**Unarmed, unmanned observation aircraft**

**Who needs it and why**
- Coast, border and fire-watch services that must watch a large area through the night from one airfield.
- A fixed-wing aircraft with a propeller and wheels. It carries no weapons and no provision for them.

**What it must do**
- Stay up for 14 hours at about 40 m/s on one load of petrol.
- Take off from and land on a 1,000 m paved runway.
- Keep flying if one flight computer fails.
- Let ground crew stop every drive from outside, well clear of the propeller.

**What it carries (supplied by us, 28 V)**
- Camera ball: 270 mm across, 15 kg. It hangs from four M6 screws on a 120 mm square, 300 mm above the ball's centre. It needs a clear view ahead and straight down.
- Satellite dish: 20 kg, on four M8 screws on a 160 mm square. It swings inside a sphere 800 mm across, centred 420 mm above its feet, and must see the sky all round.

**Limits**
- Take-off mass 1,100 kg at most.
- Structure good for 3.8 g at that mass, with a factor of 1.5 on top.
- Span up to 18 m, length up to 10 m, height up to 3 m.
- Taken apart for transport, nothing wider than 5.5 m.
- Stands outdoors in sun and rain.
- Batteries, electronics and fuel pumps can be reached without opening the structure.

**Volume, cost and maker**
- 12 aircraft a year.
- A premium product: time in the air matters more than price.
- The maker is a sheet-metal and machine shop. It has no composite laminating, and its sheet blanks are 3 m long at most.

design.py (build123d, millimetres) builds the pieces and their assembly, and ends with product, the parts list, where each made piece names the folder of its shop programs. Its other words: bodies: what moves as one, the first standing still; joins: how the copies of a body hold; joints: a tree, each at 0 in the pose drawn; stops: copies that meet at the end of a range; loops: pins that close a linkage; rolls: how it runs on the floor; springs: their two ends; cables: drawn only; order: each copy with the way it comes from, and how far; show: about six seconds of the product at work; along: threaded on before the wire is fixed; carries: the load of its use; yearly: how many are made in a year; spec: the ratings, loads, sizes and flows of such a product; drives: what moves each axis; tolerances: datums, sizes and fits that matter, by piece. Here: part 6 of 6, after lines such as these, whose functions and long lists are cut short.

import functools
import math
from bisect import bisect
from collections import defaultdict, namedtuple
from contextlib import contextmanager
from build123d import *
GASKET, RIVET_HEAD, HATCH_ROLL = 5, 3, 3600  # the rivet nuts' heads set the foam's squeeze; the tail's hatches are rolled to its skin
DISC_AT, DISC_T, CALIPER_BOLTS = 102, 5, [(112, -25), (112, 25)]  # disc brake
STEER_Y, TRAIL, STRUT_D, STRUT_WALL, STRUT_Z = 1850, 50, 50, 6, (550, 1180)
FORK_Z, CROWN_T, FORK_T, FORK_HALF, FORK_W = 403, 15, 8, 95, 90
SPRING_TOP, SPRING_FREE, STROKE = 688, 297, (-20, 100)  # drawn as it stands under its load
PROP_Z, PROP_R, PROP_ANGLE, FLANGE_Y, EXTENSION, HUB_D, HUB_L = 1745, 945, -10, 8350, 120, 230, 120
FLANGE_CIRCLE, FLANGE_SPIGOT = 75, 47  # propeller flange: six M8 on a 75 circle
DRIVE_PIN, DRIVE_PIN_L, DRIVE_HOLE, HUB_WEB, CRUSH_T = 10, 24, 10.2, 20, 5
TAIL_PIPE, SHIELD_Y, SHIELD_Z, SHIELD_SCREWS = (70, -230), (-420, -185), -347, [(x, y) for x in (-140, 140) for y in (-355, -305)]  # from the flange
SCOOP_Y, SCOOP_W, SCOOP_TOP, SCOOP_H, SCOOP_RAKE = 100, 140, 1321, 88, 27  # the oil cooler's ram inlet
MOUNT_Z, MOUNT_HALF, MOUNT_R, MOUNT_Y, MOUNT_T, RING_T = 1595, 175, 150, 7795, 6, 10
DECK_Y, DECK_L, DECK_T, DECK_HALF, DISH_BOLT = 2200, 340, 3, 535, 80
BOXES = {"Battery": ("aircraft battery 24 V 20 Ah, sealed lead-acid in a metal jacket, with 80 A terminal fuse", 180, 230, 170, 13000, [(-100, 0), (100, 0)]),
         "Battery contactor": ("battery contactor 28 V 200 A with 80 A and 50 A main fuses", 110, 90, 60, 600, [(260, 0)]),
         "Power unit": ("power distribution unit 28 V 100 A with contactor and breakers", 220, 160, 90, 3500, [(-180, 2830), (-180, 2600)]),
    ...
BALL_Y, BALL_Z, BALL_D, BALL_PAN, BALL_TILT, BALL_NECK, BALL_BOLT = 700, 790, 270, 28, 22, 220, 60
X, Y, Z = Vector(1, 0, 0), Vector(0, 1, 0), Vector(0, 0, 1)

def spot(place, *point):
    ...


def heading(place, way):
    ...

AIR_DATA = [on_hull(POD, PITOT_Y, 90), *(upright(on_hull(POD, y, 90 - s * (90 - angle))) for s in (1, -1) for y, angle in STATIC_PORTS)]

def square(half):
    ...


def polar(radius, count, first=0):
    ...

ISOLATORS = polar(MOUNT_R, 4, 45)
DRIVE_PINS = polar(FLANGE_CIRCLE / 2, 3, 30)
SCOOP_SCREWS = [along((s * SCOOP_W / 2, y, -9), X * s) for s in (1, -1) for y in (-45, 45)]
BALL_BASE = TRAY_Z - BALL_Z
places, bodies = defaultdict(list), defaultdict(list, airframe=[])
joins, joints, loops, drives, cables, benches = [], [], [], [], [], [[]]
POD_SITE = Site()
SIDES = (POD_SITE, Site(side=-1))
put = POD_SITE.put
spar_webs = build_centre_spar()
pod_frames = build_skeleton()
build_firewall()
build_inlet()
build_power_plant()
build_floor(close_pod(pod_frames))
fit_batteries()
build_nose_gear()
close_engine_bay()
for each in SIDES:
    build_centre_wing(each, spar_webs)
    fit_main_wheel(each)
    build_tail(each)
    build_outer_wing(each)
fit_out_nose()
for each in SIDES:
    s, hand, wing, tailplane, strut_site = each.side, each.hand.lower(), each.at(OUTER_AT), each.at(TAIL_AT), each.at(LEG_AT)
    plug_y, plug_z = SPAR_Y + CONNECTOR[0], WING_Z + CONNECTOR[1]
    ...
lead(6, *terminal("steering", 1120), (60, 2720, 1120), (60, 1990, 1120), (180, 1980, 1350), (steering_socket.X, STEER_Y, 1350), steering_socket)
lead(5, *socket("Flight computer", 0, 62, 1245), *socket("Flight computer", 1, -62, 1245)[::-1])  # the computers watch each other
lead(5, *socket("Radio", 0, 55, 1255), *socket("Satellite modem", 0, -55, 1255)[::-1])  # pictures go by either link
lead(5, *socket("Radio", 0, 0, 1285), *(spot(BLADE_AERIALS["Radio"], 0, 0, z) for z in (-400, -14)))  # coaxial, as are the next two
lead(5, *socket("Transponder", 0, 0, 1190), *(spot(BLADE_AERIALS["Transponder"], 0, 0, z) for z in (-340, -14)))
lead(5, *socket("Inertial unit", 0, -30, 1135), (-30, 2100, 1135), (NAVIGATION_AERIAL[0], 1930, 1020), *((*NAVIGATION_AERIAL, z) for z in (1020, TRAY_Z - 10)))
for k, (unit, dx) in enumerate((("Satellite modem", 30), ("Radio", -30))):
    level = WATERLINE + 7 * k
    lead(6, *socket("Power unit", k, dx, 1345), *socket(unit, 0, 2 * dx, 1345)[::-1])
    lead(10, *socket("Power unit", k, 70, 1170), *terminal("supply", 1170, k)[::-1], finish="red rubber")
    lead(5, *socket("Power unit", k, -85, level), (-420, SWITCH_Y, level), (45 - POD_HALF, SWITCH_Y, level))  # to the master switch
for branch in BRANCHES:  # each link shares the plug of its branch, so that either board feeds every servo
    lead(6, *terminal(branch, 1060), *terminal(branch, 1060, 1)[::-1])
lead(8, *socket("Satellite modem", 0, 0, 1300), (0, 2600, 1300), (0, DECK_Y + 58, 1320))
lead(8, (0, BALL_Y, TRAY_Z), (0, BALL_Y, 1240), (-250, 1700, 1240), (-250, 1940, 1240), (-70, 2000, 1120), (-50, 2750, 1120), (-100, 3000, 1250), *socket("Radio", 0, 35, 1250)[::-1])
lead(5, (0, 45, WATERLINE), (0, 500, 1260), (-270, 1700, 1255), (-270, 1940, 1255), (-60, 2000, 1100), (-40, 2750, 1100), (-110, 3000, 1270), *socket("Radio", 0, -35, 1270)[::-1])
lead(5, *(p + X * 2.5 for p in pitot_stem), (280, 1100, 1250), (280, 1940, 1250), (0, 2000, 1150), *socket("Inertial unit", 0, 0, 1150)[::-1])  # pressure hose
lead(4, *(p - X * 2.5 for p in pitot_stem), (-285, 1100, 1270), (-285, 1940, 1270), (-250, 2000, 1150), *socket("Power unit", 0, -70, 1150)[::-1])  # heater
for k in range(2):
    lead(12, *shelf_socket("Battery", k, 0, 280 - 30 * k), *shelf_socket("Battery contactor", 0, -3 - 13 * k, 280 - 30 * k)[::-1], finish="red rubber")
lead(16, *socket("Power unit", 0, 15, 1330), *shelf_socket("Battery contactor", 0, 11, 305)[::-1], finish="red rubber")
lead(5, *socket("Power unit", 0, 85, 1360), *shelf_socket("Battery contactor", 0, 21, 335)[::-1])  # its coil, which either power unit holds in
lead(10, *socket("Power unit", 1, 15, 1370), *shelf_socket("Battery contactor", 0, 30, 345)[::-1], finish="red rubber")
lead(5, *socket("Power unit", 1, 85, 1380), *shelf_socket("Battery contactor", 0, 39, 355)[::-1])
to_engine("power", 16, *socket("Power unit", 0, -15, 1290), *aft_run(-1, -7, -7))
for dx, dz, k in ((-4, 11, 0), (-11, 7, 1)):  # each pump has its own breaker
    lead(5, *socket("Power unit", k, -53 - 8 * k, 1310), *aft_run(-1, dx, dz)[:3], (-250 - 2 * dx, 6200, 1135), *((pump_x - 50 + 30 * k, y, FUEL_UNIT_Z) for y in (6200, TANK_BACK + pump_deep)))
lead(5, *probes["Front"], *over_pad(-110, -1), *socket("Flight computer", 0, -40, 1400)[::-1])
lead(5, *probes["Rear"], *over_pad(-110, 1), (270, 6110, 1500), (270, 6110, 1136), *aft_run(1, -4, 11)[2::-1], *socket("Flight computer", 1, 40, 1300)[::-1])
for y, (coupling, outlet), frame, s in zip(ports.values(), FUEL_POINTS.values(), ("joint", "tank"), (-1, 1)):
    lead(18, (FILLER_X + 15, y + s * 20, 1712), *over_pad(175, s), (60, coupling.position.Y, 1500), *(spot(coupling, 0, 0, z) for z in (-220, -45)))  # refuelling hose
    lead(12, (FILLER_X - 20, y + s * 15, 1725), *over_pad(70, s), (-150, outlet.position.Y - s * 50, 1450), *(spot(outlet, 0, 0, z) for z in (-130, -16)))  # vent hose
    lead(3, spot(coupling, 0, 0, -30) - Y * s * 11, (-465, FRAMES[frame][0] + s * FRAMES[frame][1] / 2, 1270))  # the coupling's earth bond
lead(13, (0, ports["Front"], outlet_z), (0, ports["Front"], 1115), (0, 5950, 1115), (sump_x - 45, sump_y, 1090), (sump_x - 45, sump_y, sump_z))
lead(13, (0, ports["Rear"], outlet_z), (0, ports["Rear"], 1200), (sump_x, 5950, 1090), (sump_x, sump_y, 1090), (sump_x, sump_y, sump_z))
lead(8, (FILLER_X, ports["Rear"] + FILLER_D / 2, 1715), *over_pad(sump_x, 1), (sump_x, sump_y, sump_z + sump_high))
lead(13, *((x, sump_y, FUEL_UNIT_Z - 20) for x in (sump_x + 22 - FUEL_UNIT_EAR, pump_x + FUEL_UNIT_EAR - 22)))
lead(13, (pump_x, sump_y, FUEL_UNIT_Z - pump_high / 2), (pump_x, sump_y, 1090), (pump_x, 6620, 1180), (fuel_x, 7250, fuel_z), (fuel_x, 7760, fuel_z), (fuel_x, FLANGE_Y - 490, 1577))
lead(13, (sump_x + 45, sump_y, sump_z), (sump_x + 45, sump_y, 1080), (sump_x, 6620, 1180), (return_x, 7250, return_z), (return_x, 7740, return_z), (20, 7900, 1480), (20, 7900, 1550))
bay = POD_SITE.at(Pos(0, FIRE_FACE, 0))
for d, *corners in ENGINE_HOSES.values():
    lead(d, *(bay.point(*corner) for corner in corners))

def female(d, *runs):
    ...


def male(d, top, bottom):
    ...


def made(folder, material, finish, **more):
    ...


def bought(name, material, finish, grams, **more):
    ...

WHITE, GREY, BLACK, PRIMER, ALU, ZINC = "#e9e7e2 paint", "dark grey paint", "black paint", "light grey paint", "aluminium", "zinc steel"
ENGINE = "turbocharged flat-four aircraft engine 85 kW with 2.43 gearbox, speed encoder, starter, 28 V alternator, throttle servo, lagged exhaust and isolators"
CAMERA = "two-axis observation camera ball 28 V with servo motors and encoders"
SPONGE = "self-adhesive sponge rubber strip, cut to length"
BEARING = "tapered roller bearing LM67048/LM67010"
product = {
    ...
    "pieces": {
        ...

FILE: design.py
        "Engine": bought(ENGINE, "aluminium", ALU, 76000, threads=female(10, *([(x, MOUNT_Y - FLANGE_Y + y, MOUNT_Z - PROP_Z + z) for y in (0, 22)] for x, z in ISOLATORS))
                         + female(6, *(((x, y, SHIELD_Z), (x, y, SHIELD_Z + 14)) for x, y in SHIELD_SCREWS))),
        "Engine shaft": bought(ENGINE, "steel", "steel", 2500, threads=female(8, *(((x, y, 0), (x, y, -16)) for x, y in polar(FLANGE_CIRCLE / 2, 6)))),
        "Propeller": bought("three-blade carbon pusher propeller 1.9 m with hub", "carbon fibre", BLACK, 12000, threads=female(6, *(((x, y, HUB_L), (x, y, HUB_L - 14)) for x, y in polar(80, 3, 60)))),
        "Radiator": bought("coolant radiator with two cores 180 x 90 x 80, and foot", "aluminium", ALU, 1800),
        "Oil tank": bought("dry-sump oil tank 3 l with band clamp", "aluminium", ALU, 1700),
        "Coolant bottle": bought("coolant overflow bottle with holder", "PP", "white plastic", 350),
        "Oil cooler": bought("oil cooler with foot and duct spigot", "aluminium", ALU, 900, threads=female(4, *([spot(Pos(0, SCOOP_Y, SCOOP_TOP) * screw, 0, 0, z) for z in (-2.1, -10)] for screw in SCOOP_SCREWS))),
        "Fuel pump": bought("twin fuel pump 28 V 2 x 60 W with check valves, filter and shut-off valve", "aluminium", ALU, 2900),
        "Fuel collector": bought("fuel collector tank 2.4 l with inlet flap valves, sump and water drain", "aluminium", ALU, 800),
        "Filler valve": bought("weld-in fuel filler valve with float shut-off and vent", "HDPE", "white plastic", 120),
        "Refuel coupling": bought("dry-break refuelling coupling for a 22.5 panel hole, with bonding lug", "aluminium", ALU, 60, threads=male(22, 0, -45)),
        "Vent outlet": bought("fuel vent outlet with flame screen", "aluminium", ALU, 20, threads=male(12, 0, -16)),
        "Tank outlet": bought("weld-in tank outlet for 8 mm hose", "HDPE", "white plastic", 14),
        "Level probe": bought("capacitive fuel level probe 28 V in a weld-in boss", "HDPE", "black plastic", 130),
        "Tank strap": bought("webbing strap 25 with buckle, 7 kN", "fabric", "black plastic", 110),
        "Main tyre": bought("aircraft tyre 6.00-6 with tube", "rubber", "black rubber", 4600),
        "Nose tyre": bought("aircraft tyre 15 x 6.00-6 with tube", "rubber", "black rubber", 3600),
        "Bearing cup": bought(BEARING, "steel", "steel", 65),
        "Bearing cone": bought(BEARING, "steel", "steel", 115),
        "Grease seal": bought("radial shaft seal DIN 3760 42 x 62 x 7", "rubber NBR", "black rubber", 20),
        "Tyre valve": bought("bent inner tube valve with cap", "rubber EPDM", "black rubber", 12),
        "Lock washer M8": bought("wedge-locking washer pair DIN 25201 M8", "steel", ZINC, 1.5),
        "Axle nut": bought("self-locking slotted nut M30 x 1.5", "steel", ZINC, 70, threads=female(30, ((0, 0, 0), (0, 0, 12)))),
        "Brake caliper": bought("hydraulic brake caliper for a 220 disc, 350 N m", "aluminium", GREY, 650, threads=female(8, *(((x, y, 0), (x, y, 18)) for y, x in CALIPER_BOLTS))),
        "Nose spring": made("nose_spring", "spring steel", BLACK),
        "Lower damper pin": bought("spring pin ISO 8752 8 x 35", "spring steel", "blackened steel", 8),
        "Upper damper pin": bought("spring pin ISO 8752 8 x 45", "spring steel", "blackened steel", 11),
        "Steering pin": bought("spring pin ISO 8752 8 x 70", "spring steel", "blackened steel", 17),
        "Drive pin": {"bought": "ISO2338 10x24"},
        "Battery": bought(BOXES["Battery"][0], "aluminium", BLACK, BOXES["Battery"][4]),
        "Battery contactor": bought(BOXES["Battery contactor"][0], "aluminium", GREY, BOXES["Battery contactor"][4]),
        "Power unit": bought(BOXES["Power unit"][0], "aluminium", GREY, BOXES["Power unit"][4]),
        "Flight computer": bought(BOXES["Flight computer"][0], "aluminium", BLACK, BOXES["Flight computer"][4]),
        "Inertial unit": bought(BOXES["Inertial unit"][0], "aluminium", GREY, BOXES["Inertial unit"][4]),
        "Radio": bought(BOXES["Radio"][0], "aluminium", GREY, BOXES["Radio"][4]),
        "Transponder": bought(BOXES["Transponder"][0], "aluminium", GREY, BOXES["Transponder"][4]),
        "Satellite modem": bought(BOXES["Satellite modem"][0], "aluminium", GREY, BOXES["Satellite modem"][4]),
        "Brake actuator": bought(BOXES["Brake actuator"][0], "aluminium", GREY, BOXES["Brake actuator"][4]),
        "Satellite antenna": bought("satellite dish 680 on its pedestal, 28 V", "aluminium", "light grey paint", 20000, threads=female(8, *(((x, y, 0), (x, y, 18)) for x, y in square(DISH_BOLT)))),
        "Radio aerial": bought("blade aerial, C band, stud mounted", "PC", WHITE, 140, threads=male(12, 0, -14)),
        "Transponder aerial": bought("blade aerial 1030 to 1090 MHz, stud mounted", "PC", WHITE, 100, threads=male(12, 0, -14)),
        "Navigation aerial": bought("active satellite navigation aerial, stud mounted", "PC", "white plastic", 120, threads=male(12, 0, -16)),
        "Camera base": bought(CAMERA, "aluminium", WHITE, 3500, threads=female(6, *(((x, y, BALL_BASE), (x, y, BALL_BASE - 15)) for x, y in square(BALL_BOLT)))),
        "Camera yoke": bought(CAMERA, "aluminium", "light grey paint", 3500),
        "Camera ball": bought(CAMERA, "aluminium", "light grey paint", 8000),
        "Camera window": bought("coated camera window 128 x 2", "glass", "black plastic", 65),
        "Nose camera": bought("forward-view taxi camera 28 V 3 W", "aluminium", "light grey paint", 220),
        "Pitot tube": bought("heated pitot tube with mast", "stainless steel", "stainless steel", 450, threads=[{**male(12, 0, 0)[0], "to": list(heading(AIR_DATA[0], Z) * -14)}]),
        "Pitot cover": bought("pitot cover with streamer", "fabric", "#f2c014 plastic", 40),
        "Static port": bought("static pressure port with oblong plate", "aluminium", GREY, 18, threads=male(12, 0, -14)),
        "Master switch": bought("master switch and emergency stop button 28 V, for a 22.5 panel hole", "PA6", "red plastic", 70, threads=male(22, 0, -45)),
        "Ring nut M22": bought("panel ring nut M22 x 1", "aluminium", ALU, 4, threads=female(22, ((0, 0, 0), (0, 0, 6)))),
        "Wing connector": bought("keyed locking circular connector, 8 poles 13 A, mated pair", "aluminium", GREY, 90, threads=male(22, 0, -20)),
        "Key hole plug": bought("flat rubber blanking plug for a 50 hole", "rubber EPDM", "white rubber", 18),
        "Wide washer M6": bought("wide washer ISO 7093 M6", "steel", ZINC, 3),
        "Joint plug": bought("rubber blanking plug for a 25 hole", "rubber EPDM", "black rubber", 35),
        "Wing vent": bought("push-in breather vent for a 12 hole", "rubber EPDM", "white rubber", 20),
        "Firewall grommet": bought("fire-resistant grommet for a 22 hole", "silicone", "black rubber", 2),
        "Loom grommet": bought("grommet for a 44 hole in 5 mm plate", "rubber EPDM", "black rubber", 6),
        "Service hatch seal": bought(SPONGE, "rubber EPDM", "grey rubber", 8),
        "Avionics hatch seal": bought(SPONGE, "rubber EPDM", "grey rubber", 9),
        "Battery hatch seal": bought(SPONGE, "rubber EPDM", "grey rubber", 9),
        "Cover seal": bought(SPONGE, "rubber EPDM", "grey rubber", 13),
        "Arch seal": bought(SPONGE, "rubber EPDM", "grey rubber", 7),
        "Board spacer": bought("spacer 6 x 3.2 x 10", "aluminium", ALU, 1),
        "Screw M3x16": {"bought": "ISO4762 M3x16"},
        "Screw M4x8": {"bought": "ISO4762 M4x8"},
        "Screw M4x16": {"bought": "ISO4762 M4x16"},
        "Screw M4x25": {"bought": "ISO4762 M4x25"},
        "Screw M4x30": {"bought": "ISO4762 M4x30"},
        "Screw M5x12": {"bought": "ISO4762 M5x12"},
        "Screw M5x16": {"bought": "ISO4762 M5x16"},
        "Screw M5x20": {"bought": "ISO4762 M5x20"},
        "Screw M5x30": {"bought": "ISO4762 M5x30"},
        "Screw M6x12": {"bought": "ISO4762 M6x12"},
        "Screw M6x16": {"bought": "ISO4762 M6x16"},
        "Screw M6x20": {"bought": "ISO4762 M6x20"},
        "Screw M6x45": {"bought": "ISO4762 M6x45"},
        "Sunk screw M6x20": {"bought": "ISO10642 M6x20"},
        "Screw M8x20": {"bought": "ISO4762 M8x20"},
        "Screw M8x25": {"bought": "ISO4762 M8x25"},
        "Screw M8x30": {"bought": "ISO4762 M8x30"},
        "Screw M8x35": {"bought": "ISO4762 M8x35"},
        "Screw M8x40": {"bought": "ISO4762 M8x40"},
        "Screw M8x70": {"bought": "ISO4762 M8x70"},
        "Screw M8x130": {"bought": "ISO4762 M8x130"},
        "Screw M8x160": {"bought": "ISO4762 M8x160"},
        "Screw M10x25": {"bought": "ISO4762 M10x25"},
        "Screw M10x30": {"bought": "ISO4762 M10x30"},
        "Screw M12x25": {"bought": "ISO4762 M12x25"},
        "Screw M12x70": {"bought": "ISO4762 M12x70"},
        "Screw M12x120": {"bought": "ISO4762 M12x120"},
        "Insert M4": {"bought": "INSERT M4x8"},
        "Lock nut M4": {"bought": "ISO10511 M4"},
        "Lock nut M6": {"bought": "ISO7040 M6"},
        "Lock nut M8": {"bought": "ISO7040 M8"},
        "Lock nut M10": {"bought": "ISO7040 M10"},
        "Lock nut M12": {"bought": "ISO7040 M12"},
        "Set screw M5x16": {"bought": "ISO4026 M5x16"},
        "Thin nut M12": {"bought": "ISO4035 M12"},
        "Panel screw": {"bought": "ISO7380 M4x12"},
        "Cover screw": {"bought": "ISO7380 M4x16"},
        "Rivet nut M4": bought("blind rivet nut M4, 3 mm spacer head, for a 6 hole", "aluminium", ALU, 0.7, threads=female(4, ((0, 0, RIVET_HEAD), (0, 0, -8)))),
        "Anchor nut M4": bought("bonded anchor nut M4", "stainless steel", "stainless steel", 2, threads=female(4, ((0, 0, 0), (0, 0, 5)))),
        "Clinch nut M5": {"bought": "CLINCH M5"},
    },
    "bodies": dict(bodies),
    "joins": joins,
    "joints": sorted(joints, key=lambda joint: joint["name"].endswith(("nose wheel", "torque link"))),
    "loops": loops,
    "stops": [{"joint": "nose spring", "at": end, "between": ["Damper rod-1", "Damper body-1"]} for end in STROKE],
    "springs": [{"copy": "Nose spring-1", "from": ["nose spring", [0, STEER_Y, FORK_Z + CROWN_T]], "to": ["nose steering", [0, STEER_Y, SPRING_TOP]]}],
    "drives": drives,
    "rolls": {"along": [0, -1, 0], "wheels": [["nose wheel", "Nose tyre-1"], ["port wheel", "Main tyre-1"], ["starboard wheel", "Main tyre-2"]]},
    "carries": [{"on": [f"Fuel tank-{k}"], "newtons": 1000} for k in (1, 2)],  # 137 litres of petrol in each
    # Main bus: 28 V from the engine's 70 A alternator, backed by two 24 V 20 Ah batteries in parallel, each with its fuse, through the contactor beside them.
    #   The alternator is wired to the first power unit; the contactor's output joins both, each behind its own fuse.
    #   The master switch on the starboard side opens this contactor and both power units', and earths the ignition, which stops every drive.
    # Servo rail: 28 V, 9 A mean, 27 A peak, each power unit -> its junction board. Each board takes one computer's CAN bus.
    #   Five branches, linked between the boards, with a diode and a 7.5 A fuse for each on both boards, and each with both CAN pairs, at 125 kbit/s:
    #   port and starboard wing (through the wing connector to flap and aileron servo), port and starboard tail (elevator and rudder servo), nose steering.
    #   Each servo has its own driver and position sensor and takes 3 A at its peak.
    # Avionics rail: 28 V, 19 A in all. First power unit -> starboard flight computer and satellite modem (and from it the antenna);
    #   second power unit -> port flight computer and radio (and from it both cameras).
    #   Either computer flies the aircraft alone: each has its own CAN bus and engine loom, and its own lead, with supply and data, to each inertial unit,
    #   transponder and both brake actuators, and one with data to radio and modem. Each reads one fuel level probe.
    # Engine: one power cable for starter and alternator, two looms for ignition, throttle servo, speed pickup and temperatures. Each fuel pump and the pitot heater has its own lead.
    # Every cable holds both poles.
    "cables": cables,
    "tolerances": {"Hub extension": {"general": "ISO 2768-mK", "datums": [[45, 0, 0], [FLANGE_SPIGOT / 2, 0, 5]],
                                     "features": [{"at": [x, y, z], "size": "H7", "position": 0.05} for x, y in DRIVE_PINS for z in (DRIVE_PIN_L / 4, EXTENSION - DRIVE_PIN_L / 4)]}},
    "order": benches[0],
    "show": [{"move": {"port aileron servo": -20, "starboard aileron servo": 15, "port rudder servo": 25, "starboard rudder servo": -25, "nose steering servo": -25, "camera pan": -70}, "seconds": 1.2},
             {"move": {"port aileron servo": 15, "starboard aileron servo": -20, "port rudder servo": -25, "starboard rudder servo": 25, "nose steering servo": 25,
                       "port elevator servo": 20, "starboard elevator servo": 20, "camera pan": 30, "camera tilt": 70, "propeller": 360}, "seconds": 1.6},
             {"move": {"port aileron servo": 0, "starboard aileron servo": 0, "port rudder servo": 0, "starboard rudder servo": 0, "nose steering servo": 0,
                       "port flap servo": 15, "starboard flap servo": 15, "camera pan": -BALL_PAN, "camera tilt": 35, "propeller": 1440}, "seconds": 1.5},
             {"move": {"roll": 2500, "propeller": 4320, "port elevator servo": -15, "starboard elevator servo": -15}, "seconds": 2.2, "steady": True}],
    "spec": {"size": [16000, 8900, 2730], "grams": 730000, "volts": 28, "use": "vehicle, outdoor"},
}
